Hand-over note after the visit to the spare-parts warehouse

They push totes by hand between picking and eleven fixed conveyors, and want that walking gone. They need a driverless guided vehicle with a powered roller deck: it carries one tote and passes it sideways to a conveyor on either side. With their sister sites we expect 30 a year.

**Load and stations**
- Tote 600 x 400 mm, 50 kg gross, handed over long edge first within 5 s.
- The conveyors' roller tops are 667 mm above the floor, within 3 mm.
- It must stop within 10 mm of the station's mark.

**Route**
- Dry indoor concrete with 50 mm magnetic guide tape already laid.
- One ramp of 1 in 25, with a sharp change at its foot.
- It must turn on the spot in a 1,800 mm aisle.
- At most 1,350 long, 750 wide and 900 mm high; a conveyor bridge sets the height.
- At most 170 kg empty, for their lifting table.
- At least 0.7 m/s.

**Duty and people**
- An eight-hour shift between charges, from their 24 V chargers.
- People share the aisles, so ISO 3691-4 applies. At full speed it must stop before it touches anyone; a touch at low speed must do no harm.
- Staff will put a foot on whatever sticks out in front: 800 N.
- Their electrician wants to reach fuses and controls without unscrewing panels.

**Money**
Build cost should stay under EUR 15,000 each, with no more than EUR 5,000 of one-off tooling for the whole vehicle.

**Who makes it**
We assemble and wire in our own hall, with a small machine shop. Suppliers within a day's drive offer castings, plastic and rubber moulding, glass fibre, sheet and plate work, extrusions, welding, turning, milling, gears, springs, printed parts, circuit boards, plating and painting.

# The design

**1. Loads at the limits**

At 170 kg plus a tote, 220 kg moves. The ramp takes 220 x 9.81 x 0.04 = 86 N, rolling at 2% takes 43 N and 0.5 m/s² takes 110 N. That is 239 N, or 9 N·m at each of two 150 mm wheels.

**2. Turning inside 1,800 mm**

Two driven wheels stand on the vehicle's middle line and steer by their speed difference. At the size limits this sweeps 2 x √(675² + 375²) = 1,544 mm. With driven wheels 200 mm from one end it would sweep 2,419 mm. Four 75 mm castors carry the corners.

**3. Deck height against tyre grip**

Six wheels need one sprung set. If the castors were sprung, with 28 N/mm in all and 380 mm from the driven wheels, the deck would pitch. The tote's centre lies 55 mm ahead, so 490 x 0.055 = 27 N·m works against 28,000 x 0.38² = 4,040 N·m per radian, and the tote's front end sinks 2.4 mm of the 3 mm allowed. So the castors are rigid and the driven wheels are sprung.

- The foot of the ramp asks for 7.6 mm of wheel travel; I give 10 mm each way.
- Two 7 N/mm springs per wheel, squeezed from 87 to 63 mm, press with 336 N. With the drive's own 57 N, each tyre bears 393 N.
- Each drive rides on two 16 mm shafts with four ball-bearing blocks. If the tyre didn't slip, peak torque would push 32 / 0.075 = 427 N at the floor, and each lower block would take 427 x 248 / 100 / 2 = 530 N of its 1,180 N static rating.
- A 200 W motor gives 0.64 N·m; through 30:1 at 85% that is 16 N·m. At 3,000 rpm it drives 0.785 m/s. A 40:1 reducer would give only 0.59.
- At the top of travel a tyre bears 533 N, 42 mm out from the reducer's flange: 22 N·m. Slipping sideways at a friction of 0.5 adds 267 x 0.075 = 20 N·m. The reducer's bearings are rated 2,300 N and 110 N·m.

**4. A deck wider than it is long**

Four rollers over the same 476 mm would stand 159 mm apart, and a centred 400 mm tote would lie on only two of them. I take six 50.8 mm stainless tubes. Their pitch of 95.25 mm is ten chain links, so a 400 mm tote that is fully aboard always lies on at least four.

- The guides stand 629 mm apart. That leaves 14.5 mm beside the tote, more than the docking error.
- Friction at 5% and 0.5 m/s² need about 50 N, or 1.3 N·m. The 60 W gear motor gives 6 N·m and 0.2 m/s, through 06B chain from roller to roller.
- Three sensors look across at -217, 0 and +217 mm. A centred tote covers only the middle one.

**5. A body without moulds**

A moulded shell of this length would spend the tooling money several times over. A welded tube frame would need a large fixture and still have no fixing points for panels. I bolt 30 mm aluminium profile to a 6.35 mm steel base plate with a keel and two ribs, and close it with flat panels. In 1.9 mm aluminium these weigh about 6 kg; steel would weigh 17.

A console on a column would hit the bridge. It lies flat behind the deck, with its plate at 702 mm. The signal light stands on it: on the vehicle's side it would stick out 40 mm from the body, unguarded. Its base is 8 mm high, because one of 32 mm would carry its top 15 mm above the limit.

**6. Seeing ahead, feeling elsewhere**

A front scanner watches 600 mm beyond the bumper. From full speed the vehicle needs 0.785 x 0.14 s + 0.785² / (2 x 0.9) = 0.45 m. Braking at 1.2 m/s² would need only 0.37 m, but at the foot of the ramp it would take 252 N of the tyres' 287 N.

A rear scanner would allow faster backing, but the vehicle only backs out of stations, so the cost aim decides against it. Backing and docking are held to 0.15 m/s. There a rubber safety edge stops it in about 19 mm: 4 to trip, 9 of delay, 6 of braking. Front and rear halves each slide 20 mm on acetal rollers, and at full stroke the front one still stands 9 mm ahead of the scanner. A steel band and a 4.76 mm plate carry the foot.

The flanks have no such stroke, and 19 mm would nearly close the rubber's 22 mm hollow. So turning on the spot is held to 0.08 m/s at the bumper's corners, where the stop takes 11 mm: 4 to trip, 5 of delay, 2 of braking.

The scanner sticks out too, so a hoop of 6.35 mm steel stands over it on the base plate and ends level with its nose. The legs stand behind the half circle that the scanner sees. 800 N on the front edge, 39 mm ahead of the legs, bend the hoop with 31 N·m, or about 60 MPa. The base plate under it takes 55 N·m, or about 65 MPa.

**7. A shift's energy, and reaching it**

I allow 80 W on average: 640 Wh in eight hours. Two sealed 12 V, 40 Ah lead-acid batteries hold 960 Wh. Lithium would save part of their 26 kg, which the mass limit doesn't require, at a higher price.

Drivers, relays and all fuses but one stand on one 3 mm aluminium plate behind a hinged front door. The 40 A main fuse sits on the batteries, which keeps the unfused lead short. A screwed panel would keep the electrician from it, so the rear has a hinged door too, with the battery vents in it. Rubber caps cover the battery poles. There are no hoses. Motor cables hang in loops for the suspension's travel, and the safety edges' leads bow for the stroke. All leads of the console plate join one 24-way plug, with enough loop to lay the console plate on the rollers.

**Making thirty a year**

- Profiles: sawn, tapped or drilled, anodised.
- Covers, rails and brackets: laser-cut, most of them folded, and zinc plated, anodised or painted where they need it. Straight folds need no special tools. The scanner's guard is 114 mm high but only 68 mm wide inside, so its first leg would meet the punch at the last fold. It is folded as two halves and welded along the middle of its roof.
- Base plate: laser-cut and welded. The shaft seats are reamed afterwards, in the jig that also serves the bridges above.
- Wheel hubs, roller ends and slide rollers: turned. Sprocket teeth are milled.
- Bought: gear motors, bearings, linear blocks, castors, chain, tyres, safety edges, batteries, controls and sensors.

**Assembly and service**

1. Weld the base; fit castors, shafts, drives, springs and bridges.
2. Add lower rails, wheels, posts, bumpers, floor sensors and batteries.
3. Close the frame; lower in the wired electrical plate.
4. Fit deck motor, walls, tray, rollers and chains, then the front rail.
5. Fit housings, console with its light, panels, scanner with its guard, and doors.
6. Test every stop with the wheels raised.

A wheel comes off downward with the vehicle jacked. Changing a roller means taking off the front housing, the chain guard and the front rail, and opening its chains.

**Check against the brief**

- Tote and 5 s: met; 50 kg on four rollers, clear of the bumper in about 3 s.
- Deck height: met as drawn, 667.4 mm; castor tolerance, squash and wear may take 3.4 mm together before it falls below 664 mm, so the loaded height must be measured and worn castors replaced in time.
- Docking within 10 mm: to be tested.
- Guide tape: sensors 30 mm above it at both ends; tracking to be tested.
- Size: met, 1,209 x 650 x 891 mm of 1,350 x 750 x 900 mm, with the signal light as the highest point.
- Mass: 130 kg estimated; the first vehicle must be weighed.
- Speed: met, 0.785 m/s against 0.7.
- Aisle: met, under 1,400 mm swept of 1,800 mm.
- Ramp: travel met. At its foot the two tyres grip with 287 N at a friction of 0.5, and a full stop at 180 kg and 0.9 m/s² needs about 197 N; to be tested. The stop takes 0.87 s. The speed monitor is set to that ramp, and the time limit for both torque and parking brakes to 1 s.
- Shift: not shown. The battery guard leaves at most 0.8 x 960 = 768 Wh, or 96 W for eight hours. The controls alone can take 65 W, and rolling at full speed takes 28 W at the wheels, before losses. The average on their route must be worked out and measured; above 96 W it needs larger batteries.
- 24 V charging: open. The socket in the left side takes 15 A. We must ask the buyer whether their chargers keep to that, suit sealed lead-acid batteries and can carry its plug, which bridges the pilot contact.
- People and ISO 3691-4: distances fit on paper; stops and conformity to be tested. The flanks trip the edge but have no sliding stroke, so the rubber alone takes up the stop. At 0.08 m/s a quarter turn takes 13 s instead of 7. The force at the flank must be measured before release, and turning slowed further if it is too high. Each parking brake can pull 0.8 x 30 / 0.075 = 320 N and would skid its tyre, so the motors make the routine stops.
- Foot of 800 N: on the bumper, estimated at 150 MPa beside a roller slot; on the scanner's guard, at 65 MPa in the base plate under it. Both to be tested.
- Electrician's access: met for the fuses and the relays, by the two doors; the 40 A main fuse stands some 260 mm behind the rear one. Missed for the other controls: the deck motor's wall hides part of the controller board, and the screwed lower panel hides most of each driver. The front door's clear opening is too small for all of them, so board and drivers must move, for instance to above the batteries behind the rear door.
- Cost and tooling: not costed; quotes must be added up against EUR 15,000 each and EUR 5,000 of tooling before release. Stock profile, folded sheet, lead-acid batteries and one scanner serve them.

design.py (build123d, millimetres) builds the pieces and their assembly, and ends with product, the parts list, where each made piece names the folder of its shop programs. Its other words: bodies: what moves as one, the first standing still; joins: how the copies of a body hold; joints: a tree, each at 0 in the pose drawn; stops: copies that meet at the end of a range; couples: gears, screws, belts and cables; followers: pushed along until they touch; rolls: how it runs on the floor; springs: their two ends; cables: drawn only; order: each copy with the way it comes from, and how far; show: about six seconds of the product at work; along: threaded on before the wire is fixed; carries: the load of its use; yearly: how many are made in a year; spec: the ratings, loads, sizes and flows of such a product; drives: what moves each axis; tools: tool points with their payload. Part 1 of 4:

FILE: design.py
"""Guided vehicle with a powered roller deck. x runs across it, y along it (front at -y), z up."""
import math
from functools import cache

from build123d import *


# ---------------------------------------------------------------- sizes
# Stock sheet and plate
THIN, PANEL_T, BRACKET_T, BRIDGE_T, BASE_T, WHEEL_PLATE_T = 1.52, 1.9, 3.04, 4.76, 6.35, 9.53
CLEAR = {3: 3.4, 4: 4.5, 5: 5.5, 6: 6.6, 8: 9}  # clearance holes by thread
CLINCH = {3: (4.2, 6.3, 1.5), 4: (5.4, 7.9, 2), 6: (8.7, 11, 4)}  # self-clinching nuts: shank, body, height
STANDOFF_D = {3: 4.2, 4: 7.1}

# Frame: 30 series profile, slot 8
WIDTH, LENGTH, FRAME_Z0, FRAME_Z1 = 560, 1040, 110, 600
PROFILE, CORE_D, CORE_TAP = 30, 6.8, 22
SLOT_W, SLOT_LIP, SLOT_ROOM, SLOT_DEPTH = 8.2, 2.2, 16.5, 9
OUT_X, OUT_Y = WIDTH / 2, LENGTH / 2
SLOT_X, SLOT_Y = OUT_X - PROFILE / 2, OUT_Y - PROFILE / 2
IN_X, IN_Y = OUT_X - PROFILE, OUT_Y - PROFILE
OPEN_X, OPEN_Y = IN_X - PROFILE, IN_Y - PROFILE
LOW_Z, TOP_Z = FRAME_Z0 + PROFILE / 2, FRAME_Z1 - PROFILE / 2
OPEN_Z0, OPEN_Z1 = FRAME_Z0 + PROFILE, FRAME_Z1 - PROFILE
MULLION_Y, KEY_HOLE_X, TONGUE_X, TONGUE_Y = 283, 204, 198, -570
ANGLE_LEG, ANGLE_H, ANGLE_HOLES = 62, 26, (15, 48)
BASE_Z, BASE_INSET = FRAME_Z0 - BASE_T, 2
BASE_WINDOW, BASE_WINDOW_AT = (150, 80), (100, 235)  # shut by the battery tray
SIDE_BOLTS_Y, END_BOLT_X = (-400, -200, -50, 50, 400), 120
RIB_Y, RIB_H, RIB_TOE, STITCH, RELIEF = 295, 35, 10, 40, 4

# Panels and doors; the right side follows the left side, and the rear door the front one
PANEL_GAP, PANEL_EDGE, PANEL_MID_Y = 1, 10, -100
PANEL_ROWS = (OPEN_Z0 + PANEL_EDGE, (OPEN_Z0 + OPEN_Z1) / 2, OPEN_Z1 - PANEL_EDGE)
LOWER_TOP, DOOR_GAP, DOOR_RETURN = 242, 1.5, 14
DOOR_Z0, DOOR_Z1 = LOWER_TOP + PANEL_GAP, OPEN_Z1 - DOOR_GAP
HINGE_Z, HINGE_H, HINGE_LEAF, HINGE_T, HINGE_PITCH = (308, 507), 47, 28, 7, 25
PULL_AT, PULL_SIZE, PULL_CUT = (-165, 406), (43, 96), (33, 86)
CATCH_X, CATCH_Z, STRIKER_T = 12, 546, 5
SOCKET_AT, SOCKET_SIZE, SOCKET_CUT = (-436, 245), (38, 44), (30, 36)
TRAY_SCREWS_Y = (-350, PANEL_MID_Y, 250)
SCANNER_W, SCANNER_Z0, SCANNER_H, SCANNER_DEPTH, SCANNER_BACK = 60, 150, 65, 66, 10
SCANNER_BOLT_X, SCANNER_CABLE_Z = 17, 176
SCANNER_SCREWS = [(x, z) for x in (-20, 20) for z in (162, 190)]
# The scanner's guard: front edge, front of the legs and back; the legs stand behind the half circle that the scanner sees
HOOP_Y, HOOP_X, HOOP_H, HOOP_END, HOOP_TOE_Y = (-589, -550, -521), 34, 114, 64, -568
HOOP_BOLTS = [(x, y) for x in (-54, 54) for y in (-558, -532)]

# Roller deck; chain ISO 606 06B-1
CHAIN_PITCH, CHAIN_ROLLER, CHAIN_INNER, CHAIN_PLATE_H, TEETH = 9.525, 6.35, 5.72, 8.2, 14
PITCH_R = CHAIN_PITCH / 2 / math.sin(math.pi / TEETH)
TIP_D, TOOTH_W, SEAT_R, SEAT_ANGLE, FLANK_R = 47, 5.2, 3.25, 125, 12.5
TOOTH_RELIEF, TOOTH_RELIEF_H = 1.2, 4.7  # each side of a tooth falls back toward its tip, ISO 606
ROLLERS, ROLLER_LINKS, MOTOR_LINKS = 6, 10, 18
ROLLER_PITCH, ROLLER_Z = ROLLER_LINKS * CHAIN_PITCH, 642
ROLLER_X = [(k - (ROLLERS - 1) / 2) * ROLLER_PITCH for k in range(ROLLERS)]
TUBE_D, TUBE_WALL, TUBE_L, TUBE_Y, TUBE_SEAT_D, SPIGOT_L, PRESS = 50.8, 1.5, 648, -366, 48, 15, 0.08
HUB_COLLAR, HUB_NECK_D, HUB_L, HUB_BORE, RIMS = 12, 32, 49, 24, (24, 40)
CAP_FLANGE, CAP_BORE = 2, 27
FRONT_BEARING, REAR_BEARING, SEAT_PRESS = (12, 28, 8), (12, 32, 10), 0.02  # 6001 fits under the teeth; 6201; seats N7
FRONT_SEAT, REAR_SEAT = [(d - SEAT_PRESS, width) for _, d, width in (FRONT_BEARING, REAR_BEARING)]
AXLE_D, SPACER_D, SPACER_ROOM, END_PLAY = 12, 15.875, 14, 0.2  # a roller floats 0.4, less than a tooth does in its chain
PILOT_L, PILOT_FLAT, PILOT_LEAD, PILOT_SIDE_LEAD = 6, 4, 2.5, 1.5  # the flatted ends of an axle lie in D-holes of the rails
FRONT_RAIL_Y, REAR_RAIL_Y = TUBE_Y - HUB_L - SPACER_ROOM, TUBE_Y + TUBE_L + CAP_FLANGE + SPACER_ROOM
AXLE_L, AXLE_FIT, AXLE_LEAD, SPACER_BORE = REAR_RAIL_Y - FRONT_RAIL_Y, AXLE_D - 0.01, 0.13, AXLE_D + 0.3
# The bored end of a tube: diameter and depth
TUBE_SEAT = [(TUBE_SEAT_D + 0.8, 0), (TUBE_SEAT_D, 0.4), (TUBE_SEAT_D, SPIGOT_L + 1), (TUBE_D - 2 * TUBE_WALL, SPIGOT_L + 2)]
DECK_X, RAIL_H, RAIL_FOOT, RAIL_BOLT, ROLLER_HOLE = 275, 62, 30, 19, 55
MOTOR_WALL_Y, MOTOR_WALL_FOOT, MOTOR_WALL_BOLT, REAR_WALL_Y = -374, 30, 19, 268
CHAIN_SLOPE = 2 * 360 / TEETH
DECK_MOTOR_X = ROLLER_X[-1] - MOTOR_LINKS * CHAIN_PITCH * math.cos(math.radians(CHAIN_SLOPE))
DECK_MOTOR_Z = ROLLER_Z - MOTOR_LINKS * CHAIN_PITCH * math.sin(math.radians(CHAIN_SLOPE))
DECK_MOTOR_W, DECK_MOTOR_PCD, DECK_MOTOR_L, DECK_SHAFT_D, TENSION, APRON_ROOM = 80, 94, 130, 15, 8, 62

# Housings
HOUSING_TOP, GUIDE_Z = 700, 673
HOUSING_Y0, HOUSING_Y1, HOUSING_FLANGE, HOUSING_BOLT_Y, HOUSING_HOLE_Y = -469, -370, 22, -385, -440
COVER_STANDOFF, COVER_X = 20, 279
COVER_Y = HOUSING_Y0 + THIN - COVER_STANDOFF - THIN
COVER_SCREWS = [(s * x, z) for s in (-1, 1) for x, z in ((269, 624), (269, 671), (139, 691))]
LEDGE_W, LEDGE_R, LEDGE_HOLE_X = 53, 18, 203
CONSOLE_X, CONSOLE_Y1, CONSOLE_R, CONSOLE_OPENING = 278, 490, 25, (424, 138)
PLATE_SIZE, PLATE_Y, PLATE_R = (468, 171), 384.5, 20
PLATE_SCREWS = [(x, 308) for x in (-222, -74, 74, 222)] + [(x, 461) for x in (-150, 0, 150)]
WALL_RETURN, SKIRT_Y0, SKIRT_SCREW = 25, 272, (283, 633)  # the rear wall's ends lap over the skirt, with one screw each
PLATE_Z = HOUSING_TOP + THIN
GUIDE_Y0, GUIDE_Y1, GUIDE_STRAIGHT, GUIDE_FLARE = 259, 289, 228, 8
EYES_X, EYE_Y, EYE_HOLE_Y, EYE_PITCH, EYE_H, EYE_TAIL, TAIL_HOLE = (-217, 0, 217), 272, 279, 25.4, 11, (36, 294), 7
GUIDE_SCREWS = [(x + s * 24, EYE_HOLE_Y) for x in EYES_X for s in (-1, 1)]
EYE_SCREWS = [(x + s * EYE_PITCH / 2, EYE_HOLE_Y) for x in EYES_X for s in (-1, 1)]
STOP_AT, SWITCH_AT, BUTTONS_AT = (-188, 410), (-137, 406), [(-4, y) for y in (329, 376, 423)]
BUTTON_D, SWITCH_D, NUT_ROOM = 22, 12, 36  # a button's nut is 30 across its corners
# Console instruments: place, face, cut-out, and screws from below into their brass inserts
INSTRUMENTS = {"touch panel": ((124, 370), (162, 106), (136, 90), [(x, y) for x in (-75, 75) for y in (-40, 40)]),
               "reader": ((-87, 352), (70, 66), (24, 24), [(-26, 0), (26, 0)]),
               "gauge": ((-186, 356), (46, 18), (22, 12), [(-17, 0), (17, 0)]),
               "buzzer": ((-66, 436), (32, 22), (12, 12), [(-11.5, 0), (11.5, 0)])}
TOWER_AT, TOWER_D, TOWER_Z, TOWER_NECK, LENS_H, RING_H = (-256, 345), 40, 708, 16, 48, 10  # on the console; it ends at 891
RAIL_NUT_PITCH, ANTENNA_X, ANTENNA_Z, ANTENNA_STUD = 130, 110, 660, 13
# The terminal strip stands under the console's opening, and takes all leads of the plate by one keyed plug
STRIP_X, STRIP_Y, STRIP_PITCH, STRIP_W, STRIP_H, STRIP_FOOT, SHELF_EDGE = 35, 352, 160, 18, 18, 4, 10
STRIP_WAYS, STRIP_WAY_PITCH, STRIP_WAYS_X = 18, 5, -22
PLUG_X, PLUG_NOSE, PLUG_HOOD, PLUG_KEY, PLUG_PLAY, LATCH_W, LATCH_T, LATCH_BARB, LATCH_DROP = 50, (38, 10, 9), (42, 14, 16), 3, 0.15, 8, 1.2, 0.6, 6
HARNESS_AT, HARNESS_D, LOOP_X, LOOP_Z = (40, 436), 11, 200, 500

# Traction
WHEEL_D, WHEEL_W, TRACK, RIM_D, RIM_BORE, HUB_WEB = 150, 50, 440, 120, 104, 12
OUTPUT_D, OUTPUT_PCD, HUB_PILOT, HUB_CENTRE_D = 50, 40, 3, 20  # ISO 9409-1-40-4-M6; a wheel leaves its pilot within the 5 mm beside it, and drops out of its well
WHEEL_Z, FLANGE_X, FLANGE_W, FLANGE_SPIGOT, FLANGE_PCD, MOTOR_W = WHEEL_D / 2, 178, 72, 64, 85, 60
HUB_SEAT = TRACK / 2 - WHEEL_W / 2 + HUB_PILOT - FLANGE_X
REDUCER_L, STATOR_L, BRAKE_L, ENCODER_L, RATIO = 58, 55, 27, 20, 30
TRAVEL, GUIDE_D, GUIDE_SPAN, GUIDE_L, GUIDE_TAP, BUFFER_D, BUFFER_T = 10, 16, 200, 230, 36, 36, 6
GUIDE_PILOT_D, GUIDE_PILOT_L, GUIDE_FLATS, GUIDE_FLATS_L, WASHER_T = 12, 4, 14, 14, 4  # pilots g6 in holes H7 of base plate and bridge
GUIDE_FIT, GUIDE_PILOT_FIT, RIM_FIT, BUFFER_BORE = GUIDE_D - 0.01, GUIDE_PILOT_D - 0.01, RIM_D - 0.15, GUIDE_D + 0.5
# Two SC16UU on each shaft take the tyre's moment as a couple: 530 N on the lower at peak torque, of 1180 N static
BLOCK_W, BLOCK_L, BLOCK_H, BLOCK_AXIS, BLOCK_HOLES, BLOCK_SPAN = 50, 44, 38.5, 19, (36, 34), 100
GUIDE_X, BLOCK_Z = FLANGE_X + WHEEL_PLATE_T + BLOCK_AXIS, FRAME_Z0 + BUFFER_T + TRAVEL + BLOCK_L / 2
BLOCK_ROWS, GUIDE_FLATS_Z = (BLOCK_Z, BLOCK_Z + BLOCK_SPAN), BLOCK_Z + BLOCK_SPAN / 2 - FRAME_Z0
SLEEVE_D, SLEEVE_FLANGE_D, SLEEVE_FLANGE_T = 22, 34, 4
BLOCK_BORE, BLOCK_BUSH_L, CIRCLIP_BORE, CIRCLIP_T = 28, 37, 24, 1.5  # its bush, LM16UU, lies sunk between two circlips
# A seat washer bridges that bore: its spigot centres it in the block, and its collar centres the spring and meets the up-stop
CUP_D, CUP_T, CUP_BORE, CUP_SPIGOT, CUP_COLLAR = 36, 3, 17, (BLOCK_BORE - 0.2, 1.5), (24, 4)
CUP_Z = BLOCK_ROWS[1] + BLOCK_L / 2
SPRING_Z = CUP_Z + CUP_T
SLEEVE_L = FRAME_Z0 + GUIDE_L - SPRING_Z - CUP_COLLAR[1] - TRAVEL
SPRING_WIRE, SPRING_D, SPRING_COILS, SPRING_FREE = 3.5, 32, 9.5, 87
SPRING_L = FRAME_Z0 + GUIDE_L - SLEEVE_FLANGE_T - SPRING_Z
BRIDGE_W, BRIDGE_IN, BRIDGE_OUT = 50, 135, 175
BRIDGE_BOLTS = [(x, y) for x in (-13, 13) for y in (-163, 163)]
CASTOR_AT, CASTOR_HOLES, CASTOR_D, CASTOR_TRAIL, CASTOR_T = (200, 380), (71, 45), 75, 28, 4

# Bumper: a safety edge on a sprung carrier; at full stroke the front one still stands 9.5 mm ahead of the scanner
FRONT_BUMPER_Y, REAR_BUMPER_Y, BUMPER_R, BUMPER_W, BUMPER_H, BUMPER_TOP, BUMPER_TRAVEL = 574, 545, 98, 45, 45, 98, 20
FRONT_LEG_Y, REAR_LEG_Y = 90, 130
EDGE_WALL, EDGE_STRIP, EDGE_OUTLET, EDGE_Z = 3.5, (4, 14), (8, 10), BUMPER_TOP - BUMPER_H / 2
# The edge's barbed foot is clipped into a C-rail 25 x 10, which is screwed to the band and lies hidden between the rubber's skirts
C_RAIL_H, C_RAIL_DEPTH, C_RAIL_BACK, C_RAIL_WALL, C_RAIL_MOUTH, C_RAIL_PLAY = 25, 10, 2, 1.5, 14, 0.2
FOOT_W, FOOT_T, FOOT_TIP_W, FOOT_LAND = 20, 4, 12, 1
C_RAIL_SCREWS_X, C_RAIL_PITCH, C_RAIL_END = (-160, -55, 55, 160), 180, 20
BAND_H, CARRIER_T, BUMPER_PLATE_X = 38, BRIDGE_T, 225
CARRIER_Z = BUMPER_TOP - CARRIER_T
FINGER_X, FINGER_W, FINGER_Y, FINGER_TOP, WING_Y = 95, 70, -452, 140, (-500, -450)
END_BUSH, SIDE_BUSH_X, FRONT_BUSH_Y, REAR_BUSH_Y = (170, -SLOT_Y), 240, -130, 150
BUSH_D, BUSH_FLANGE_D, BUSH_FLANGE_T, SLIDE_PLAY, TAB_PLAY, PAD_PLAY, PAD_BORE, PAD_D = 12, 25.4, 3.5, 0.6, 2, 1, 12.2, 16
FLANGE_ENDS, LEG_FLANGE = (-440, FRONT_LEG_Y - 2), 22
ROD_X, ROD_Z, ROD_D, ROD_L, ROD_TAP = 112, 127, 7.938, 64, 10
RETURN_WIRE, RETURN_D, RETURN_COILS, RETURN_FREE, RETURN_L = 1.2, 14, 16, 85, 52  # 0.63 N/mm, 21 N
SEAT_Y, SEAT_BOLTS = FINGER_Y + CARRIER_T + RETURN_L, [(-11, 21), (11, 21)]
TRIP_X, TRIP_H, TRIP_BOLTS, PLUNGER_Z, PLUNGER_OUT = 76, 22, [(0, -19), (0, -30)], 14, 3

# Floor sensors, batteries and electrics
FLOOR_Y, FLOOR_GAP, FLOOR_H, FLOOR_DEPTH, MARKER_X, FLOOR_CABLE_Y = -402, 30, 25, 25, 104, -416
FLOOR_BOLTS, TAPE_SCREWS_X, MARKER_SCREWS_X = [(-55, 19), (55, 19)], (-65, 65), (-9, 9)
BATTERY, BATTERY_Y, BATTERY_GAP, POST_AT = (197, 165, 170), 263, 2, (74, -66)
BATTERY_X, STRAP_W, STRAP_FOOT, FUSE_PITCH, FUSE_FOOT = BATTERY[0] + BATTERY_GAP, 50, 34, 70, 5
FOAM, FOAM_GAP, FOAM_X = (40, 46, 6), 4.4, 170  # squeezed by 27%
STRAP_BOLTS = [(s * (BATTERY_X + 22), y) for s in (-1, 1) for y in (-13, 13)]
STRAP_TOP = FRAME_Z0 + THIN + BATTERY[2] + FOAM_GAP + BRACKET_T
BACK_Y, BACK_X, BACK_FLANGE, BACK_BOLT, BACK_SLOT = -200, IN_X - 2, 30, 18, 3  # the plate clears the rails by 2 mm, and hangs on four angles by slots
BACK_T, BACK_R, BACK_ANGLE_H, BACK_ANGLE_PITCH = BRACKET_T, 4, 70, 44
BACK_ANGLES_Z = (LOW_Z + BACK_ANGLE_PITCH / 2, TOP_Z - BACK_ANGLE_PITCH / 2)
DIN_Z, DIN_L, DIN_H, DIN_SCREWS_X = 360, 440, 7.5, (-190, -10, 190)  # EN 60715 top-hat rail
# Rail devices: x, width, height, depth
DEVICES = {"charge relay": (-209, 17.5, 82, 72), "fuses": (-189, 18, 82, 72), "isolator": (-159, 36, 82, 72), "contactor 1": (-116, 45, 78, 86), "contactor 2": (-68, 45, 78, 86), "plus block": (-25, 27, 66, 48),
           "minus block": (10, 27, 66, 48), "safety relay": (55, 45, 100, 110), "speed monitor": (89, 22.5, 100, 110), "converter": (124, 40, 90, 100),
           "battery guard": (156, 17.5, 82, 72), "precharge": (178, 22.5, 82, 72), "radio": (204, 25, 90, 70)}
DRIVERS_X, DRIVER_Z, DRIVER, DRIVER_HOLES = (-160, 0, 160), 205, (70, 118, 40), (82, 90)
CLIP_H, LANE_X, LANE_Y, TRUNK_X, SIDE_TRUNK_X, FEED_Z = 36, -226, -335, 45, 185, 436
TRUNK_Z = FRAME_Z1 - PANEL_T - CLIP_H
GROMMETS, GROMMET_D, BASE_GROMMET_D = [(-80, 205), (80, 205), (DEVICES["isolator"][0], FEED_Z), (TRUNK_X, TRUNK_Z), (SIDE_TRUNK_X, TRUNK_Z)], 32, 18
BOARD_AT, BOARD_SIZE, BOARD_T, BOARD_STANDOFF = (-85, 512), (160, 100), 1.6, 10
BOARD_HOLES = [(x, y) for x in (-75, 0, 75) for y in (-45, 45)]
BOARD_PLUGS = {"supply": (-62, -38), "drivers": (-42, -38), "front tape": (-20, -38), "rear tape": (16, -38), "scanner": (36, -38), "safety": (58, -38),
               "radio": (70, -20), "console": (70, 16)}

MID = (Align.CENTER, Align.CENTER, Align.MIN)
X, Y, Z = Vector(1, 0, 0), Vector(0, 1, 0), Vector(0, 0, 1)


# ---------------------------------------------------------------- features
def folded(points, t, r):
    """Section of folded sheet: one skin follows the points, and the metal lies to their left."""
    skin = [Vector(*p) for p in points]
    normals = [Z.cross(b - a).normalized() for a, b in zip(skin, skin[1:])]
    mitres = [normals[0], *((a + b) / (1 + a.dot(b)) for a, b in zip(normals, normals[1:])), normals[-1]]
    other = [p + m * t for p, m in zip(skin, mitres)]
    with BuildSketch() as section:
        Polygon(*skin, *other[::-1], align=None)
        for k in range(1, len(skin) - 1):
            inner, outer = (other[k], skin[k]) if normals[k - 1].cross(normals[k]).Z > 0 else (skin[k], other[k])
            fillet(section.vertices().sort_by_distance(outer)[0], r + t)
            fillet(section.vertices().sort_by_distance(inner)[0], r)
    return section.sketch


def fold(axis, start, end, points, t, r=None):
    """Folded sheet that runs along x (points are y, z), y (x, z) or z (x, y)."""
    plane, way = {"x": (Plane.YZ, X), "y": (Plane.XZ, Y), "z": (Plane.XY, Z)}[axis]
    extrude(Pos(way * start) * (plane * folded(points, t, r or t)), amount=end - start, dir=way)


def holes(plane, points, d, depth=None):
    with Locations(plane), Locations(*points):
        Hole(d / 2, depth)


def block(x0, x1, y0, y1, z0, z1, mode=Mode.ADD):
    with Locations((x0, y0, z0)):
        Box(x1 - x0, y1 - y0, z1 - z0, align=Align.MIN, mode=mode)


def disc(d, z0, z1, at=(0, 0), mode=Mode.ADD):
    with Locations((*at, z0)):
        Cylinder(d / 2, z1 - z0, align=MID, mode=mode)


def pad(w, h, r, z0, z1, at=(0, 0), mode=Mode.ADD):
    with BuildSketch(Plane.XY.offset(z0)) as outline, Locations(at):
        RectangleRounded(w, h, r)
    extrude(outline.sketch, amount=z1 - z0, mode=mode)


def lathe(*points):
    """Revolves a half section of (radius, z) about z."""
    with BuildSketch(Plane.XZ) as section:
        Polygon(*points, align=None)
    revolve(section.sketch, Axis.Z)


def grid(w, h, at=(0, 0)):
    return [(at[0] + i * w / 2, at[1] + j * h / 2) for i in (-1, 1) for j in (-1, 1)]


def ring_of(d, count, start=0):
    return [(d / 2 * math.cos(a), d / 2 * math.sin(a)) for k in range(count) for a in [math.radians(start + k * 360 / count)]]


def both_ends(points):
    return [(s * x, s * y) for s in (1, -1) for x, y in points]


def sides(x, ys):
    return [(s * x, y) for s in (-1, 1) for y in ys]


def shifted(points, x, y):
    return [(x + u, y + v) for u, v in points]


# ---------------------------------------------------------------- frame
@cache
def cell_cuts():
    """The four T-slots and the core of one 30 x 30 cell."""
    face, floor = PROFILE / 2, PROFILE / 2 - SLOT_DEPTH
    half = [(SLOT_W / 2, face), (SLOT_W / 2, face - SLOT_LIP), (SLOT_ROOM / 2, face - SLOT_LIP), (SLOT_ROOM / 2, floor + (SLOT_ROOM - SLOT_W) / 2), (SLOT_W / 2, floor)]
    with BuildSketch() as cuts:
        with PolarLocations(0, 4):
            Polygon(*half[::-1], *[(-u, v) for u, v in half], align=None)
        Circle(CORE_D / 2)
    return cuts.sketch


@cache
def rail_section():
    with BuildSketch() as section:
        RectangleRounded(PROFILE, PROFILE, 2)
        add(cell_cuts(), mode=Mode.SUBTRACT)
    return section.sketch


POST_CORES = [(-PROFILE / 2, -PROFILE / 2), (PROFILE / 2, PROFILE / 2)]


@cache
def post_section():
    """Two cells joined by a hollow quarter round; the origin is the inner corner."""
    quarter = (Align.MIN, Align.MAX)
    with BuildSketch() as section:
        Circle(PROFILE)
        Circle(PROFILE - 2.5, mode=Mode.SUBTRACT)
        Rectangle(PROFILE, PROFILE, align=quarter, mode=Mode.INTERSECT)
        Rectangle(4, 4, align=quarter)
        with Locations(*POST_CORES):
            Rectangle(PROFILE, PROFILE)
            add(cell_cuts(), mode=Mode.SUBTRACT)
        ends = [(-PROFILE, -PROFILE), (-PROFILE, 0), (0, PROFILE), (PROFILE, PROFILE)]
        fillet([section.vertices().sort_by_distance((*p, 0))[0] for p in ends], 1)
    return section.sketch


def make_corner_post():
    with BuildPart() as part:
        extrude(post_section(), amount=FRAME_Z1 - FRAME_Z0)
        holes(Plane.XY, POST_CORES, 8, CORE_TAP)
        holes(Plane.XY.offset(FRAME_Z1 - FRAME_Z0), POST_CORES, 8, CORE_TAP)
    return part.part


def make_end_rail():
    with BuildPart() as part:
        extrude(rail_section(), amount=OPEN_X, both=True)
        holes(Plane.YZ, [(0, s * KEY_HOLE_X) for s in (-1, 1)], CORE_D)  # the profile system's key holes, in the floor of the slots
    return part.part


def make_side_rail():
    with BuildPart() as part:
        extrude(rail_section(), amount=OPEN_Y, both=True)
        holes(Plane.XZ, [(0, MULLION_Y)], CLEAR[8])
    return part.part


def make_mullion():
    with BuildPart() as part:
        extrude(rail_section(), amount=OPEN_Z1 - OPEN_Z0)
        for z in (0, OPEN_Z1 - OPEN_Z0):
            holes(Plane.XY.offset(z), [(0, 0)], 8, CORE_TAP)
    return part.part


def make_corner_angle():
    with BuildPart() as part:
        fold("z", -ANGLE_H / 2, ANGLE_H / 2, [(-ANGLE_LEG, 0), (0, 0), (0, ANGLE_LEG)], BRACKET_T, 2.5)
        holes(Plane.XZ, [(-u, 0) for u in ANGLE_HOLES], CLEAR[6], 5)
        holes(Plane.YZ, [(u, 0) for u in ANGLE_HOLES], CLEAR[6], 5)
    return part.part


CASTORS = sides(CASTOR_AT[0], (-CASTOR_AT[1], CASTOR_AT[1]))
CASTOR_BOLTS = [p for at in CASTORS for p in grid(*CASTOR_HOLES, at)]
POST_BOLTS = grid(2 * SLOT_X, 2 * (SLOT_Y - PROFILE)) + grid(2 * (SLOT_X - PROFILE), 2 * SLOT_Y)
RAIL_BOLTS = sides(SLOT_X, SIDE_BOLTS_Y) + grid(2 * END_BOLT_X, 2 * SLOT_Y)
GUIDES = both_ends([(GUIDE_X, -GUIDE_SPAN / 2), (GUIDE_X, GUIDE_SPAN / 2)])
BRIDGE_FEET = both_ends(shifted(BRIDGE_BOLTS, GUIDE_X, 0))
BUSHES = sides(END_BUSH[0], (END_BUSH[1], -END_BUSH[1])) + sides(SIDE_BUSH_X, (FRONT_BUSH_Y, REAR_BUSH_Y))
SEAT_FEET = both_ends([p for s in (-1, 1) for p in shifted(SEAT_BOLTS, s * ROD_X, SEAT_Y)])
TRIP_FEET = both_ends([p for s in (-1, 1) for p in shifted(TRIP_BOLTS, s * TRIP_X, FINGER_Y)])
FLOOR_FEET = both_ends(shifted(FLOOR_BOLTS, 0, FLOOR_Y))
STRAP_FEET = shifted(STRAP_BOLTS, 0, BATTERY_Y)
BASE_CABLE_HOLES = both_ends([(0, FLOOR_CABLE_Y)])


def make_base_plate():
    with BuildPart() as part:
        with BuildSketch() as plan:
            RectangleRounded(WIDTH - 2 * BASE_INSET, LENGTH - 2 * BASE_INSET, PROFILE - BASE_INSET)
            with PolarLocations(0, 2):  # wheel and motor wells
                Polygon((12, -40), (FLANGE_X - 6, -40), (FLANGE_X - 6, -79), (IN_X, -79), (IN_X, 79), (FLANGE_X - 6, 79), (FLANGE_X - 6, 40), (12, 40), align=None, mode=Mode.SUBTRACT)
            fillet(plan.vertices().filter_by_position(Axis.Y, -80, 80), 6)
            with Locations((0, TONGUE_Y)):  # the tongue that covers the front bumper's plate
                RectangleRounded(2 * TONGUE_X, 2 * PROFILE, 3, align=(Align.CENTER, Align.MIN))
            with GridLocations(2 * FINGER_X, -2 * (FINGER_Y + (CARRIER_T + BUMPER_TRAVEL) / 2), 2, 2):
                RectangleRounded(FINGER_W + 8, BUMPER_TRAVEL + 12, 3, mode=Mode.SUBTRACT)
            with Locations(*sides(BASE_WINDOW_AT[0], BASE_WINDOW_AT[1:])):
                RectangleRounded(*BASE_WINDOW, 15, mode=Mode.SUBTRACT)
        extrude(amount=BASE_T)
        holes(Plane.XY, GUIDES, GUIDE_PILOT_D)
        holes(Plane.XY, CASTOR_BOLTS + POST_BOLTS + sides(SLOT_X, [MULLION_Y]), CLEAR[8])
        holes(Plane.XY, RAIL_BOLTS, CLEAR[6])
        holes(Plane.XY, BASE_CABLE_HOLES, BASE_GROMMET_D)
        holes(Plane.XY, BRIDGE_FEET + BUSHES + STRAP_FEET + HOOP_BOLTS, 6)
        holes(Plane.XY, SEAT_FEET + FLOOR_FEET, 5)
        holes(Plane.XY, TRIP_FEET, 4)
    return part.part


def stitch_reliefs(half, count, t):
    """Cuts an edge on y = 0 back between so many lands, so that it is welded in stitches."""
    pitch = (2 * half - STITCH) / (count - 1)
    with BuildSketch() as reliefs, GridLocations(pitch, 0, count - 1, 1):
        Rectangle(pitch - STITCH, 2 * RELIEF)
    extrude(reliefs.sketch, amount=t, mode=Mode.SUBTRACT)


def make_cross_rib():
    with BuildPart() as part:
        with BuildSketch():
            Polygon((-IN_X, 0), (IN_X, 0), (IN_X, RIB_TOE), (IN_X - 60, RIB_H), (60 - IN_X, RIB_H), (-IN_X, RIB_TOE), align=None)
        extrude(amount=BASE_T)
        stitch_reliefs(IN_X, 5, BASE_T)
    return part.part


def make_keel():
    with BuildPart() as part:
        block(-RIB_Y, RIB_Y, 0, RIB_H, 0, BASE_T)
        stitch_reliefs(RIB_Y, 9, BASE_T)
    return part.part


# ---------------------------------------------------------------- panels and door
SIDE_OPENING, NARROW_OPENING = (-OPEN_Y, MULLION_Y - PROFILE / 2), (MULLION_Y + PROFILE / 2, OPEN_Y)
END_OPENING = (-OPEN_X, OPEN_X)
LOWER_ROWS = (PANEL_ROWS[0], LOWER_TOP - PANEL_EDGE)
SIDE_MID_SCREWS = [(PANEL_MID_Y, PANEL_ROWS[0]), (PANEL_MID_Y, PANEL_ROWS[-1])]


def edge_screws(opening, rows=PANEL_ROWS):
    return [(u, z) for u in (opening[0] + PANEL_EDGE, opening[1] - PANEL_EDGE) for z in rows]


def panel(opening, screws, top=OPEN_Z1):
    """A flat panel that stands flush in an opening of the frame."""
    pad(opening[1] - opening[0] - 2 * PANEL_GAP, top - OPEN_Z0 - 2 * PANEL_GAP, 1.5, -PANEL_T, 0, (sum(opening) / 2, (top + OPEN_Z0) / 2))
    holes(Plane.XY, screws, CLEAR[5])


def make_right_panel():
    with BuildPart() as part:
        panel(SIDE_OPENING, edge_screws(SIDE_OPENING) + SIDE_MID_SCREWS)
    return part.part


def make_left_panel():
    with BuildPart() as part:
        panel(SIDE_OPENING, edge_screws(SIDE_OPENING) + SIDE_MID_SCREWS)
        pad(*SOCKET_CUT, 1, -PANEL_T, 0, SOCKET_AT, Mode.SUBTRACT)
    return part.part


def make_narrow_panel():
    with BuildPart() as part:
        panel(NARROW_OPENING, edge_screws(NARROW_OPENING))
    return part.part


def make_lower_panel():
    with BuildPart() as part:
        panel(END_OPENING, edge_screws(END_OPENING, LOWER_ROWS), LOWER_TOP)
        holes(Plane.XY, SCANNER_SCREWS + [(0, SCANNER_CABLE_Z)], 10.5)
    return part.part


def make_deck_tray():
    y0, y1 = MOTOR_WALL_Y + PANEL_GAP, REAR_WALL_Y - PANEL_GAP
    with BuildPart() as part:
        pad(2 * (IN_X - PANEL_GAP), y1 - y0, 1.5, -PANEL_T, 0, (0, (y0 + y1) / 2))
        holes(Plane.XY, sides(IN_X - PANEL_EDGE, TRAY_SCREWS_Y), CLEAR[5])
    return part.part


HINGE_ROWS = [z + s * HINGE_PITCH / 2 for z in HINGE_Z for s in (-1, 1)]


def door(z0, vents=()):
    """A door whose foot is at z0, with fields of vents round the given points."""
    x, bend = OPEN_X - DOOR_GAP, 2 * PANEL_T
    with BuildPart() as part:
        fold("z", z0 + bend, DOOR_Z1 - bend, [(-x, DOOR_RETURN), (-x, 0), (x, 0), (x, DOOR_RETURN)], PANEL_T)
        fold("x", -x + bend, x - bend, [(DOOR_RETURN, DOOR_Z1), (0, DOOR_Z1), (0, z0), (DOOR_RETURN, z0)], PANEL_T)
        with BuildSketch(Plane.XZ):
            with Locations(PULL_AT):
                RectangleRounded(*PULL_CUT, 3)
            if vents:
                with Locations(*vents), GridLocations(90, 14, 3, 3):
                    SlotOverall(70, 5)
        extrude(amount=-PANEL_T, mode=Mode.SUBTRACT)
        holes(Plane.XZ, [(OPEN_X - PROFILE / 2, z) for z in HINGE_ROWS], CLINCH[6][0], 3)
        holes(Plane.XZ, [(CATCH_X, CATCH_Z)], CLEAR[3], 3)
    return part.part


def make_door():
    return door(DOOR_Z0)


def make_rear_door():
    return door(OPEN_Z0 + DOOR_GAP, [(0, 200), (0, 510)])  # battery vents


def make_scanner_plate():
    z0, z1 = LOW_Z - 9, SCANNER_Z0 + 50
    with BuildPart() as part:
        pad(SCANNER_W + 2, z1 - z0, 3, 0, BRACKET_T, (0, (z0 + z1) / 2))
        holes(Plane.XY, sides(SCANNER_BOLT_X, [LOW_Z]), CLEAR[6])
        holes(Plane.XY, SCANNER_SCREWS, CLEAR[4])
        holes(Plane.XY, [(0, SCANNER_CABLE_Z)], 10.5)
    return part.part


def make_scanner_guard():
    """A hoop over the scanner, whose roof reaches ahead of its legs"""
    front, leg, back = HOOP_Y
    side, low, high = HOOP_END + 1, 2 * BASE_T + 1, HOOP_H - BASE_T - 1
    with BuildPart() as part:
        fold("y", front, back, [(-HOOP_END, 0), (-HOOP_X, 0), (-HOOP_X, HOOP_H), (HOOP_X, HOOP_H), (HOOP_X, 0), (HOOP_END, 0)], BASE_T)
        block(-side, side, front - 1, leg, low, high, Mode.SUBTRACT)
        block(-side, side, front - 1, HOOP_TOE_Y, -1, low, Mode.SUBTRACT)
        holes(Plane.XY, HOOP_BOLTS, CLEAR[6])
    return part.part


# ---------------------------------------------------------------- roller deck
def tooth_gap():
    """Half a tooth gap on +x: the seat's bottom, the seat's end, the flank's middle and the tip."""
    out = Vector(-1, 0).rotate(Axis.Z, -SEAT_ANGLE / 2)
    seat_end = X * PITCH_R + out * SEAT_R
    centre = seat_end + out * FLANK_R
    spread = math.acos((TIP_D ** 2 / 4 + centre.length ** 2 - FLANK_R ** 2) / (TIP_D * centre.length))
    tip = centre.normalized().rotate(Axis.Z, -math.degrees(spread)) * TIP_D / 2
    return X * (PITCH_R - SEAT_R), seat_end, centre + ((seat_end + tip) / 2 - centre).normalized() * FLANK_R, tip


@cache
def sprocket_section():
    bottom, seat_end, flank, tip = tooth_gap()
    other = lambda p: Vector(p.X, -p.Y)
    with BuildSketch() as section:
        with BuildLine():
            for k in range(TEETH):
                turn = lambda p, more=0: p.rotate(Axis.Z, (k + more) * 360 / TEETH)
                ThreePointArc(turn(other(tip)), turn(other(flank)), turn(other(seat_end)))
                ThreePointArc(turn(other(seat_end)), turn(bottom), turn(seat_end))
                ThreePointArc(turn(seat_end), turn(flank), turn(tip))
                ThreePointArc(turn(tip), turn(X * TIP_D / 2, 0.5), turn(other(tip), 1))
        make_face()
    return section.sketch


def relieve_teeth(z):
    """Bevels both sides of the rim whose middle is at z."""
    root, side = TIP_D / 2 - TOOTH_RELIEF_H, TOOTH_W / 2
    for s in (-1, 1):
        with BuildSketch(Plane.XZ) as bevel:
            Polygon((root, z + s * side), (root + 1.5 * TOOTH_RELIEF_H, z + s * (side - 1.5 * TOOTH_RELIEF)), (root + 1.5 * TOOTH_RELIEF_H, z + s * (side + 1)), (root, z + s * (side + 1)), align=None)
        revolve(bevel.sketch, Axis.Z, mode=Mode.SUBTRACT)


SPIGOT_R = (TUBE_SEAT_D + PRESS) / 2


def make_roller_tube():
    end = [(d / 2, z) for d, z in TUBE_SEAT[::-1]] + [(TUBE_D / 2, 0)]
    with BuildPart() as part:
        lathe(*end, *[(u, TUBE_L - z) for u, z in end[::-1]])
    return part.part


def make_sprocket_hub():
    seat_d, seat_l = FRONT_SEAT
    with BuildPart() as part:
        lathe((HUB_BORE / 2, -SPIGOT_L), (SPIGOT_R - 1, -SPIGOT_L), (SPIGOT_R, 1 - SPIGOT_L), (SPIGOT_R, 0), (TUBE_D / 2, 0), (TUBE_D / 2, HUB_COLLAR),
              (HUB_NECK_D / 2, HUB_COLLAR), (HUB_NECK_D / 2, HUB_L), (seat_d / 2 + 0.5, HUB_L), (seat_d / 2, HUB_L - 0.5), (seat_d / 2, HUB_L - seat_l), (HUB_BORE / 2, HUB_L - seat_l))
        for z in RIMS:
            with BuildSketch(Plane.XY.offset(z)):
                add(sprocket_section())
                Circle(HUB_NECK_D / 2 - 1, mode=Mode.SUBTRACT)
            extrude(amount=TOOTH_W / 2, both=True)
            relieve_teeth(z)
    return part.part


def make_roller_cap():
    seat_d, seat_l = REAR_SEAT
    with BuildPart() as part:
        lathe((CAP_BORE / 2, -SPIGOT_L), (SPIGOT_R - 1, -SPIGOT_L), (SPIGOT_R, 1 - SPIGOT_L), (SPIGOT_R, 0), (TUBE_D / 2, 0), (TUBE_D / 2, CAP_FLANGE),
              (seat_d / 2 + 0.5, CAP_FLANGE), (seat_d / 2, CAP_FLANGE - 0.5), (seat_d / 2, CAP_FLANGE - seat_l), (CAP_BORE / 2, CAP_FLANGE - seat_l))
    return part.part


def make_roller_axle():
    """The shoulders of its flats space the rails; the flats look down, along -x, and their bevels lift a loose roller into its seats."""
    r, z0, z1 = AXLE_FIT / 2, -PILOT_L, AXLE_L + PILOT_L
    with BuildPart() as part:
        lathe((0, z0), (r - AXLE_LEAD, z0), (r, z0 + 2), (r, z1 - 2), (r - AXLE_LEAD, z1), (0, z1))
        for end, s in ((z0, 1), (z1, -1)):
            with BuildSketch(Plane.XZ):
                Polygon((PILOT_LEAD - PILOT_FLAT, end), (-PILOT_FLAT, end + s * PILOT_LEAD), (-PILOT_FLAT, end + s * PILOT_L), (-AXLE_D, end + s * PILOT_L), (-AXLE_D, end), align=None)
            extrude(amount=AXLE_D, both=True, mode=Mode.SUBTRACT)
            for side in (-1, 1):
                with BuildSketch(Plane.YZ):
                    Polygon((side * (r - PILOT_SIDE_LEAD), end), (side * (r + 1), end + s * (PILOT_SIDE_LEAD + 1)), (side * (r + 1), end), align=None)
                extrude(amount=AXLE_D, both=True, mode=Mode.SUBTRACT)
    return part.part


def make_axle_spacer():
    with BuildPart() as part:
        disc(SPACER_D, 0, SPACER_ROOM - END_PLAY)
        Hole(SPACER_BORE / 2)
    return part.part


ROLLER_AXES = [(x, ROLLER_Z - FRAME_Z1) for x in ROLLER_X]
WALL_TOP = HOUSING_TOP - FRAME_Z1 - THIN


def make_roller_rail():
    with BuildPart() as part:
        fold("x", -DECK_X, DECK_X, [(0, RAIL_H), (0, 0), (RAIL_FOOT, 0)], BRACKET_T)
        with BuildSketch(Plane.XZ):
            with Locations(*ROLLER_AXES):
                Circle(SPACER_BORE / 2)
            with Locations(*shifted(ROLLER_AXES, 0, -PILOT_FLAT)):
                Rectangle(2 * AXLE_D, AXLE_D, align=(Align.CENTER, Align.MAX), mode=Mode.SUBTRACT)
        extrude(amount=4, both=True, mode=Mode.SUBTRACT)
        holes(Plane.XY, sides(SLOT_X, [RAIL_BOLT]), CLEAR[6], 4)
        holes(Plane.XY, sides(RAIL_NUT_PITCH / 2, [RAIL_BOLT]), CLINCH[4][0], 4)
    return part.part


DECK_MOTOR_BOLTS = shifted(ring_of(DECK_MOTOR_PCD, 4, 45), DECK_MOTOR_X, DECK_MOTOR_Z - FRAME_Z1)
APRON = [(4 - IN_X, -12), *[(DECK_MOTOR_X + s * APRON_ROOM, DECK_MOTOR_Z - FRAME_Z1 - APRON_ROOM) for s in (-1, 1)], (IN_X - 4, -12)]


def make_motor_wall():
    t, top, motor = BRACKET_T, WALL_TOP - 2, (DECK_MOTOR_X, DECK_MOTOR_Z - FRAME_Z1)
    with BuildPart() as part:
        fold("x", -IN_X, IN_X, [(0, 12), (0, top), (-22, top)], t)
        for s in (-1, 1):  # feet on the side rails
            fold("x", *sorted((s * IN_X, s * (DECK_X + 3))), [(-MOTOR_WALL_FOOT, 0), (0, 0), (0, top - 14)], t)
        with BuildSketch(Plane.XZ) as apron:
            Polygon((APRON[0][0], 12), *APRON, (APRON[-1][0], 12), align=None)
            fillet(apron.vertices().filter_by_position(Axis.Y, -300, 0), 8)
        extrude(amount=t, dir=-Y)
        with BuildSketch(Plane.XZ):  # the motor slides along its chain
            with Locations(motor):
                SlotCenterToCenter(TENSION, 36, rotation=CHAIN_SLOPE)
            with Locations(*DECK_MOTOR_BOLTS):
                SlotCenterToCenter(TENSION, CLEAR[6], rotation=CHAIN_SLOPE)
        extrude(amount=t, dir=-Y, mode=Mode.SUBTRACT)
        holes(Plane.XZ, ROLLER_AXES, ROLLER_HOLE, 4)
        holes(Plane.XY, sides(SLOT_X, [-MOTOR_WALL_BOLT]), CLEAR[6], 4)
    return part.part


def make_chain_guard():
    """A pan under the chains, whose three rims reach to the motor wall"""
    t, depth = THIN, MOTOR_WALL_Y - BRACKET_T - FRONT_RAIL_Y - 1
    corners = [Vector(x - math.copysign(1.5, x - DECK_MOTOR_X), z + 6) for x, z in APRON]
    with BuildPart() as part:
        with BuildSketch():
            Polygon((corners[0].X, -2 * t), *corners, (corners[-1].X, -2 * t), align=None)
        extrude(amount=-t)
        fold("x", -OPEN_X, OPEN_X, [(-8, -t), (0, -t), (0, RAIL_FOOT)], t)
        for a, b in zip(corners, corners[1:]):
            way = (b - a).normalized()
            extrude(Plane(a + way * 3, x_dir=way.cross(Z), z_dir=-way) * folded([(2 * t, -depth), (2 * t, 0), (-3, 0)], t, t), amount=(b - a).length - 6, dir=way)
        holes(Plane.XZ, sides(RAIL_NUT_PITCH / 2, [RAIL_BOLT]), CLEAR[4], 2)
    return part.part


def make_rear_wall():
    x, top = CONSOLE_X + THIN, WALL_TOP - 2 * THIN
    with BuildPart() as part:
        fold("x", -DECK_X, DECK_X, [(0, top), (0, 0), (28, 0)], THIN)
        fold("x", -IN_X, IN_X, [(GUIDE_Y1 - REAR_WALL_Y, WALL_TOP), (0, WALL_TOP), (0, WALL_TOP - 10)], THIN)
        fold("z", 2 * THIN + 1, top, [(-x, WALL_RETURN), (-x, 0), (x, 0), (x, WALL_RETURN)], THIN)
        holes(Plane.YZ, [(SKIRT_SCREW[0] - REAR_WALL_Y, SKIRT_SCREW[1] - FRAME_Z1)], CLEAR[4])
        holes(Plane.XZ, ROLLER_AXES, ROLLER_HOLE, 2)
        holes(Plane.XY, sides(SLOT_X, [MULLION_Y - REAR_WALL_Y]), CLEAR[8], 2)
        holes(Plane.XY.offset(WALL_TOP), shifted(GUIDE_SCREWS, 0, -REAR_WALL_Y), CLINCH[4][0], 2)
        holes(Plane.XY.offset(WALL_TOP), shifted(EYE_SCREWS, 0, -REAR_WALL_Y), CLINCH[3][0], 2)
    return part.part


# ---------------------------------------------------------------- housings
def make_ledge():
    with BuildPart() as part:
        with BuildSketch() as plan:
            Rectangle(WIDTH, LEDGE_W, align=(Align.CENTER, Align.MIN))
            fillet(plan.vertices().group_by(Axis.Y)[0], LEDGE_R)
        extrude(amount=THIN)
        holes(Plane.XY, [(x, PROFILE / 2) for x in (-LEDGE_HOLE_X, 0, LEDGE_HOLE_X)], CLEAR[6])
        holes(Plane.XY, sides(SLOT_X, [1.5 * PROFILE]), CLEAR[8])
    return part.part

def make_front_housing():
    """Its ends are free leaves, which 6 N spreads by the half millimetre that folding strays."""
    x, top, foot, depth, bend = OUT_X + THIN, HOUSING_TOP + THIN - FRAME_Z1, -PROFILE, HOUSING_Y1 - HOUSING_Y0, 2 * THIN
    with BuildPart() as part:
        fold("y", bend, depth - bend, [(x, foot), (x, top), (-x, top), (-x, foot)], THIN)
        fold("x", bend - x + 1, x - bend - 1, [(depth, GUIDE_Z - FRAME_Z1), (depth, top), (depth - 10, top)], THIN)
        fold("x", HOUSING_FLANGE + 2 - x, x - HOUSING_FLANGE - 2, [(10, top), (0, top), (0, top - HOUSING_FLANGE)], THIN)
        fold("z", 10, top - 10, [(x - HOUSING_FLANGE, 0), (x, 0), (x, 10)], THIN)
        fold("z", 10, top - 10, [(-x, 10), (-x, 0), (HOUSING_FLANGE - x, 0)], THIN)
        fillet(part.edges().filter_by(Axis.X).group_by(Axis.Z)[0], 2)
        holes(Plane.XZ, shifted(COVER_SCREWS, 0, -FRAME_Z1), STANDOFF_D[4], 2)
        holes(Plane.YZ, [(y - HOUSING_Y0, TOP_Z - FRAME_Z1) for y in (HOUSING_BOLT_Y, HOUSING_HOLE_Y)], CLEAR[6])
        holes(Plane.XY.offset(top), [(-257, depth - 13)], CLEAR[3], 2)
    return part.part


def make_front_cover():
    top, foot, depth, bend = HOUSING_TOP + 1 - FRAME_Z1, THIN + 0.5, COVER_STANDOFF - 0.5, 2 * THIN
    with BuildPart() as part:
        fold("z", foot, top - bend, [(-COVER_X, depth), (-COVER_X, 0), (COVER_X, 0), (COVER_X, depth)], THIN)
        fold("x", bend - COVER_X, COVER_X - bend, [(depth, top), (0, top), (0, top - 10)], THIN)
        holes(Plane.XZ, shifted(COVER_SCREWS, 0, -FRAME_Z1), CLEAR[4], 2)
    return part.part


def make_console_skirt():
    depth, foot = CONSOLE_Y1 - SKIRT_Y0, LEDGE_HOLE_X + 12
    with BuildPart() as part:
        fold("z", THIN, WALL_TOP, [(CONSOLE_X, -depth), (CONSOLE_X, 0), (-CONSOLE_X, 0), (-CONSOLE_X, -depth)], THIN, CONSOLE_R - THIN)
        block(-foot - 2, foot + 2, -2, 1, 0, 6, Mode.SUBTRACT)
        fold("x", -foot, foot, [(-THIN, 10), (-THIN, THIN), (OUT_Y - CONSOLE_Y1 - 2, THIN)], THIN)
        holes(Plane.XY, [(x, SLOT_Y - CONSOLE_Y1) for x in (-LEDGE_HOLE_X, 0, LEDGE_HOLE_X)], CLEAR[6], 4)
        holes(Plane.YZ, [(SKIRT_SCREW[0] - CONSOLE_Y1, SKIRT_SCREW[1] - FRAME_Z1)], CLINCH[4][0])
        holes(Plane.XZ, [(ANTENNA_X, ANTENNA_Z - FRAME_Z1)], SWITCH_D + 0.3, 4)
    return part.part


EYE_TAILS = [(x + EYE_TAIL[0], EYE_TAIL[1]) for x in EYES_X]


def make_console_top():
    with BuildPart() as part:
        with BuildSketch() as plan:
            with Locations((0, REAR_WALL_Y)):
                Rectangle(2 * CONSOLE_X, CONSOLE_Y1 - REAR_WALL_Y, align=(Align.CENTER, Align.MIN))
            fillet(plan.vertices().group_by(Axis.Y)[-1], CONSOLE_R)
            with Locations((0, PLATE_Y)):
                RectangleRounded(*CONSOLE_OPENING, 8, mode=Mode.SUBTRACT)
            with Locations(BUTTONS_AT[0]):  # the front button's nut clears it in any position
                Circle(NUT_ROOM / 2, mode=Mode.SUBTRACT)
        extrude(amount=-THIN)
        holes(Plane.XY, PLATE_SCREWS, CLINCH[4][0])
        holes(Plane.XY, GUIDE_SCREWS + EYE_SCREWS, CLEAR[4])
        holes(Plane.XY, EYE_TAILS, TAIL_HOLE)
        holes(Plane.XY, [TOWER_AT], BUTTON_D + 0.3)
    return part.part


def make_console_plate():
    with BuildPart() as part:
        pad(*PLATE_SIZE, PLATE_R, 0, THIN, (0, PLATE_Y))
        holes(Plane.XY, PLATE_SCREWS, CLEAR[4])
        holes(Plane.XY, [STOP_AT, *BUTTONS_AT], BUTTON_D + 0.3)  # IEC 60947-5-1 button holes
        holes(Plane.XY, [SWITCH_AT], SWITCH_D + 0.3)
        for at, _, cut, screws in INSTRUMENTS.values():
            pad(*cut, 2, 0, THIN, at, Mode.SUBTRACT)
            holes(Plane.XY, shifted(screws, *at), CLEAR[3])
    return part.part


SHELF_BOLTS = sides(RAIL_NUT_PITCH / 2, [REAR_RAIL_Y + RAIL_BOLT])
STRIP_BOLTS = shifted(sides(STRIP_PITCH / 2, [0]), STRIP_X, STRIP_Y)


def make_strip_shelf():
    """Reaches from the rear roller rail to under the console's opening"""
    (x0, y0), (x1, y1) = SHELF_BOLTS[0], STRIP_BOLTS[1]
    with BuildPart() as part:
        pad(x1 - x0 + 2 * SHELF_EDGE, y1 - y0 + 2 * SHELF_EDGE, 5, 0, BRACKET_T, ((x0 + x1) / 2, (y0 + y1) / 2))
        holes(Plane.XY, SHELF_BOLTS, CLEAR[4])
        holes(Plane.XY, STRIP_BOLTS, 4)
    return part.part


def make_load_guide():
    """An angle on the console's edge, whose face flares at both ends to lead the tote in."""
    x, foot, depth = CONSOLE_X, GUIDE_Z - HOUSING_TOP, GUIDE_Y1 - GUIDE_Y0
    flare = (x - GUIDE_STRAIGHT - 6) * math.tan(math.radians(GUIDE_FLARE))
    with BuildPart() as part:
        fold("x", -GUIDE_STRAIGHT, GUIDE_STRAIGHT, [(depth, THIN), (0, THIN), (0, foot)], THIN)
        block(-x, x, 2 * THIN + 1, depth, 0, THIN)
        fold("z", foot, -THIN - 1, [(-x, flare), (-GUIDE_STRAIGHT - 6, 0), (GUIDE_STRAIGHT + 6, 0), (x, flare)], THIN)
        fillet(part.edges().filter_by(lambda e: abs(e.center().X) > x - 1 and abs(e.length - THIN) < 0.01 and e.center().Z < -1), 3)
        holes(Plane.XY, shifted(GUIDE_SCREWS, 0, -GUIDE_Y0), CLEAR[4], 2)
        holes(Plane.XY, shifted(EYE_SCREWS, 0, -GUIDE_Y0), CLEAR[3], 2)
    return part.part


# ---------------------------------------------------------------- traction
FLANGE_BOLTS, WHEEL_BOLTS = ring_of(FLANGE_PCD, 4, 45), ring_of(OUTPUT_PCD, 4, 45)
BLOCK_BOLTS = [p for y, z in sides(GUIDE_SPAN / 2, BLOCK_ROWS) for p in grid(*BLOCK_HOLES, (y, z - WHEEL_Z))]


def make_wheel_plate():
    x, y0, y1, stem = (GUIDE_SPAN + BLOCK_W) / 2 + 2, BLOCK_ROWS[0] - WHEEL_Z - 25, BLOCK_ROWS[1] - WHEEL_Z + 25, 42
    with BuildPart() as part:
        with BuildSketch() as outline:
            Polygon((stem, -stem), (stem, y0), (x, y0), (x, y1), (-x, y1), (-x, y0), (-stem, y0), (-stem, -stem), align=None)
            fillet(outline.vertices(), 8)
            with Locations((0, (y0 + y1) / 2 + 10)):
                RectangleRounded(130, 80, 20, mode=Mode.SUBTRACT)
        extrude(amount=WHEEL_PLATE_T)
        Hole(FLANGE_SPIGOT / 2)  # H7, centres the reducer
        chamfer(part.edges().filter_by(GeomType.CIRCLE).sort_by(SortBy.RADIUS)[-2:].sort_by(Axis.Z)[-1], 0.5)
        holes(Plane.XY, FLANGE_BOLTS + BLOCK_BOLTS, CLEAR[5])
    return part.part


def make_wheel_hub():
    r, well, pilot, z0, z1 = RIM_FIT / 2, RIM_BORE / 2, OUTPUT_D / 2, -HUB_PILOT, WHEEL_W - HUB_PILOT
    with BuildPart() as part:
        lathe((HUB_CENTRE_D / 2, 0), (pilot, 0), (pilot, z0 + 0.5), (pilot + 0.5, z0), (r, z0), (r, z1 - 1), (r - 1, z1), (well, z1), (well, HUB_WEB), (HUB_CENTRE_D / 2, HUB_WEB))  # pilot H7
        holes(Plane.XY, WHEEL_BOLTS, CLEAR[6])
    return part.part


def make_guide_shaft():
    r, pilot = GUIDE_FIT / 2, GUIDE_PILOT_FIT / 2
    end = [(0, -GUIDE_PILOT_L), (pilot - 0.5, -GUIDE_PILOT_L), (pilot, 0.5 - GUIDE_PILOT_L), (pilot, 0), (r - 0.4, 0), (r, 1.5)]
    with BuildPart() as part:
        lathe(*end, *[(u, GUIDE_L - z) for u, z in end[::-1]])  # g6
        for s in (-1, 1):  # spanner flats, where no bush runs
            block(*sorted((s * GUIDE_FLATS / 2, s * GUIDE_D)), -r, r, GUIDE_FLATS_Z - GUIDE_FLATS_L / 2, GUIDE_FLATS_Z + GUIDE_FLATS_L / 2, Mode.SUBTRACT)
        for z in (-GUIDE_PILOT_L, GUIDE_L + GUIDE_PILOT_L):
            holes(Plane.XY.offset(z), [(0, 0)], 8, GUIDE_TAP)
    return part.part


def make_spring_guide():
    bore, r, flange = BUFFER_BORE / 2, SLEEVE_D / 2, SLEEVE_FLANGE_D / 2
    with BuildPart() as part:
        lathe((bore, 0), (flange, 0), (flange, SLEEVE_FLANGE_T), (r, SLEEVE_FLANGE_T), (r, SLEEVE_L - 1), (r - 1, SLEEVE_L), (bore, SLEEVE_L))
    return part.part


def make_seat_washer():
    bore, r, spigot, collar = CUP_BORE / 2, CUP_D / 2, CUP_SPIGOT[0] / 2, CUP_COLLAR[0] / 2
    z0, z1 = -CUP_SPIGOT[1], CUP_T + CUP_COLLAR[1]
    with BuildPart() as part:
        lathe((bore, z0), (spigot - 0.4, z0), (spigot, z0 + 0.4), (spigot, 0), (r, 0), (r, CUP_T), (collar, CUP_T), (collar, z1 - 1), (collar - 1, z1), (bore, z1))
    return part.part


@cache
def ring(outer, inner, height):
    with BuildPart() as part:
        disc(outer, 0, height)
        Hole(inner / 2)
    return part.part


def make_rubber_stop():
    return ring(BUFFER_D, BUFFER_BORE, BUFFER_T)


def make_suspension_spring():
    return ring(SPRING_D, SPRING_D - 2 * SPRING_WIRE, SPRING_L)


def make_bridge():
    with BuildPart() as part:
        fold("x", -BRIDGE_W / 2, BRIDGE_W / 2, [(-BRIDGE_OUT, 0), (-BRIDGE_IN, 0), (-BRIDGE_IN, GUIDE_L), (BRIDGE_IN, GUIDE_L), (BRIDGE_IN, 0), (BRIDGE_OUT, 0)], BRIDGE_T, 5)
        holes(Plane.XY, BRIDGE_BOLTS, CLEAR[6])
        holes(Plane.XY, [(0, -GUIDE_SPAN / 2), (0, GUIDE_SPAN / 2)], GUIDE_PILOT_D)
    return part.part


# ---------------------------------------------------------------- bumper
FRONT_LEG, REAR_LEG = FRONT_BUMPER_Y + FRONT_LEG_Y, REAR_BUMPER_Y - REAR_LEG_Y
TAB_SIZE = (OUT_X - SIDE_BUSH_X + 18, BUMPER_TRAVEL + 36)


def band_line(leg):
    return [(-OUT_X, leg), (-OUT_X, 0), (OUT_X, 0), (OUT_X, leg)]


def edge_screw_places(leg):
    """Places on a band's outer face, along its straight lengths, with z outward."""
    first, last, z = BUMPER_R + C_RAIL_END, leg - C_RAIL_END, EDGE_Z - CARRIER_Z
    steps = math.ceil((last - first) / C_RAIL_PITCH)
    return ([Plane((x, 0, z), z_dir=-Y).location for x in C_RAIL_SCREWS_X]
            + [Plane((s * OUT_X, first + k * (last - first) / steps, z), z_dir=s * X).location for s in (-1, 1) for k in range(steps + 1)])


def band(leg):
    fold("z", -BAND_H, 0, band_line(leg), BRACKET_T, BUMPER_R - BRACKET_T)
    with Locations(*edge_screw_places(leg)):
        Hole(2, 4)
    holes(Plane.XZ, [(0, EDGE_Z - CARRIER_Z)], EDGE_OUTLET[0] + 2, 4)  # for the edge's lead


def make_front_band():
    with BuildPart() as part:
        band(FRONT_LEG)
    return part.part


def make_rear_band():
    with BuildPart() as part:
        band(REAR_LEG)
    return part.part


def edge_polygon(*half, mode=Mode.ADD):
    """A polygon in the section of a band's left leg, from its upper half: (out from the band, up from the edge's middle)."""
    points = [(-OUT_X - u, v - BUMPER_H / 2) for u, v in half] + [(-OUT_X - u, -v - BUMPER_H / 2) for u, v in half[::-1]]
    Polygon(*points, align=None, mode=mode)


C_RAIL_LIP = C_RAIL_DEPTH - C_RAIL_WALL
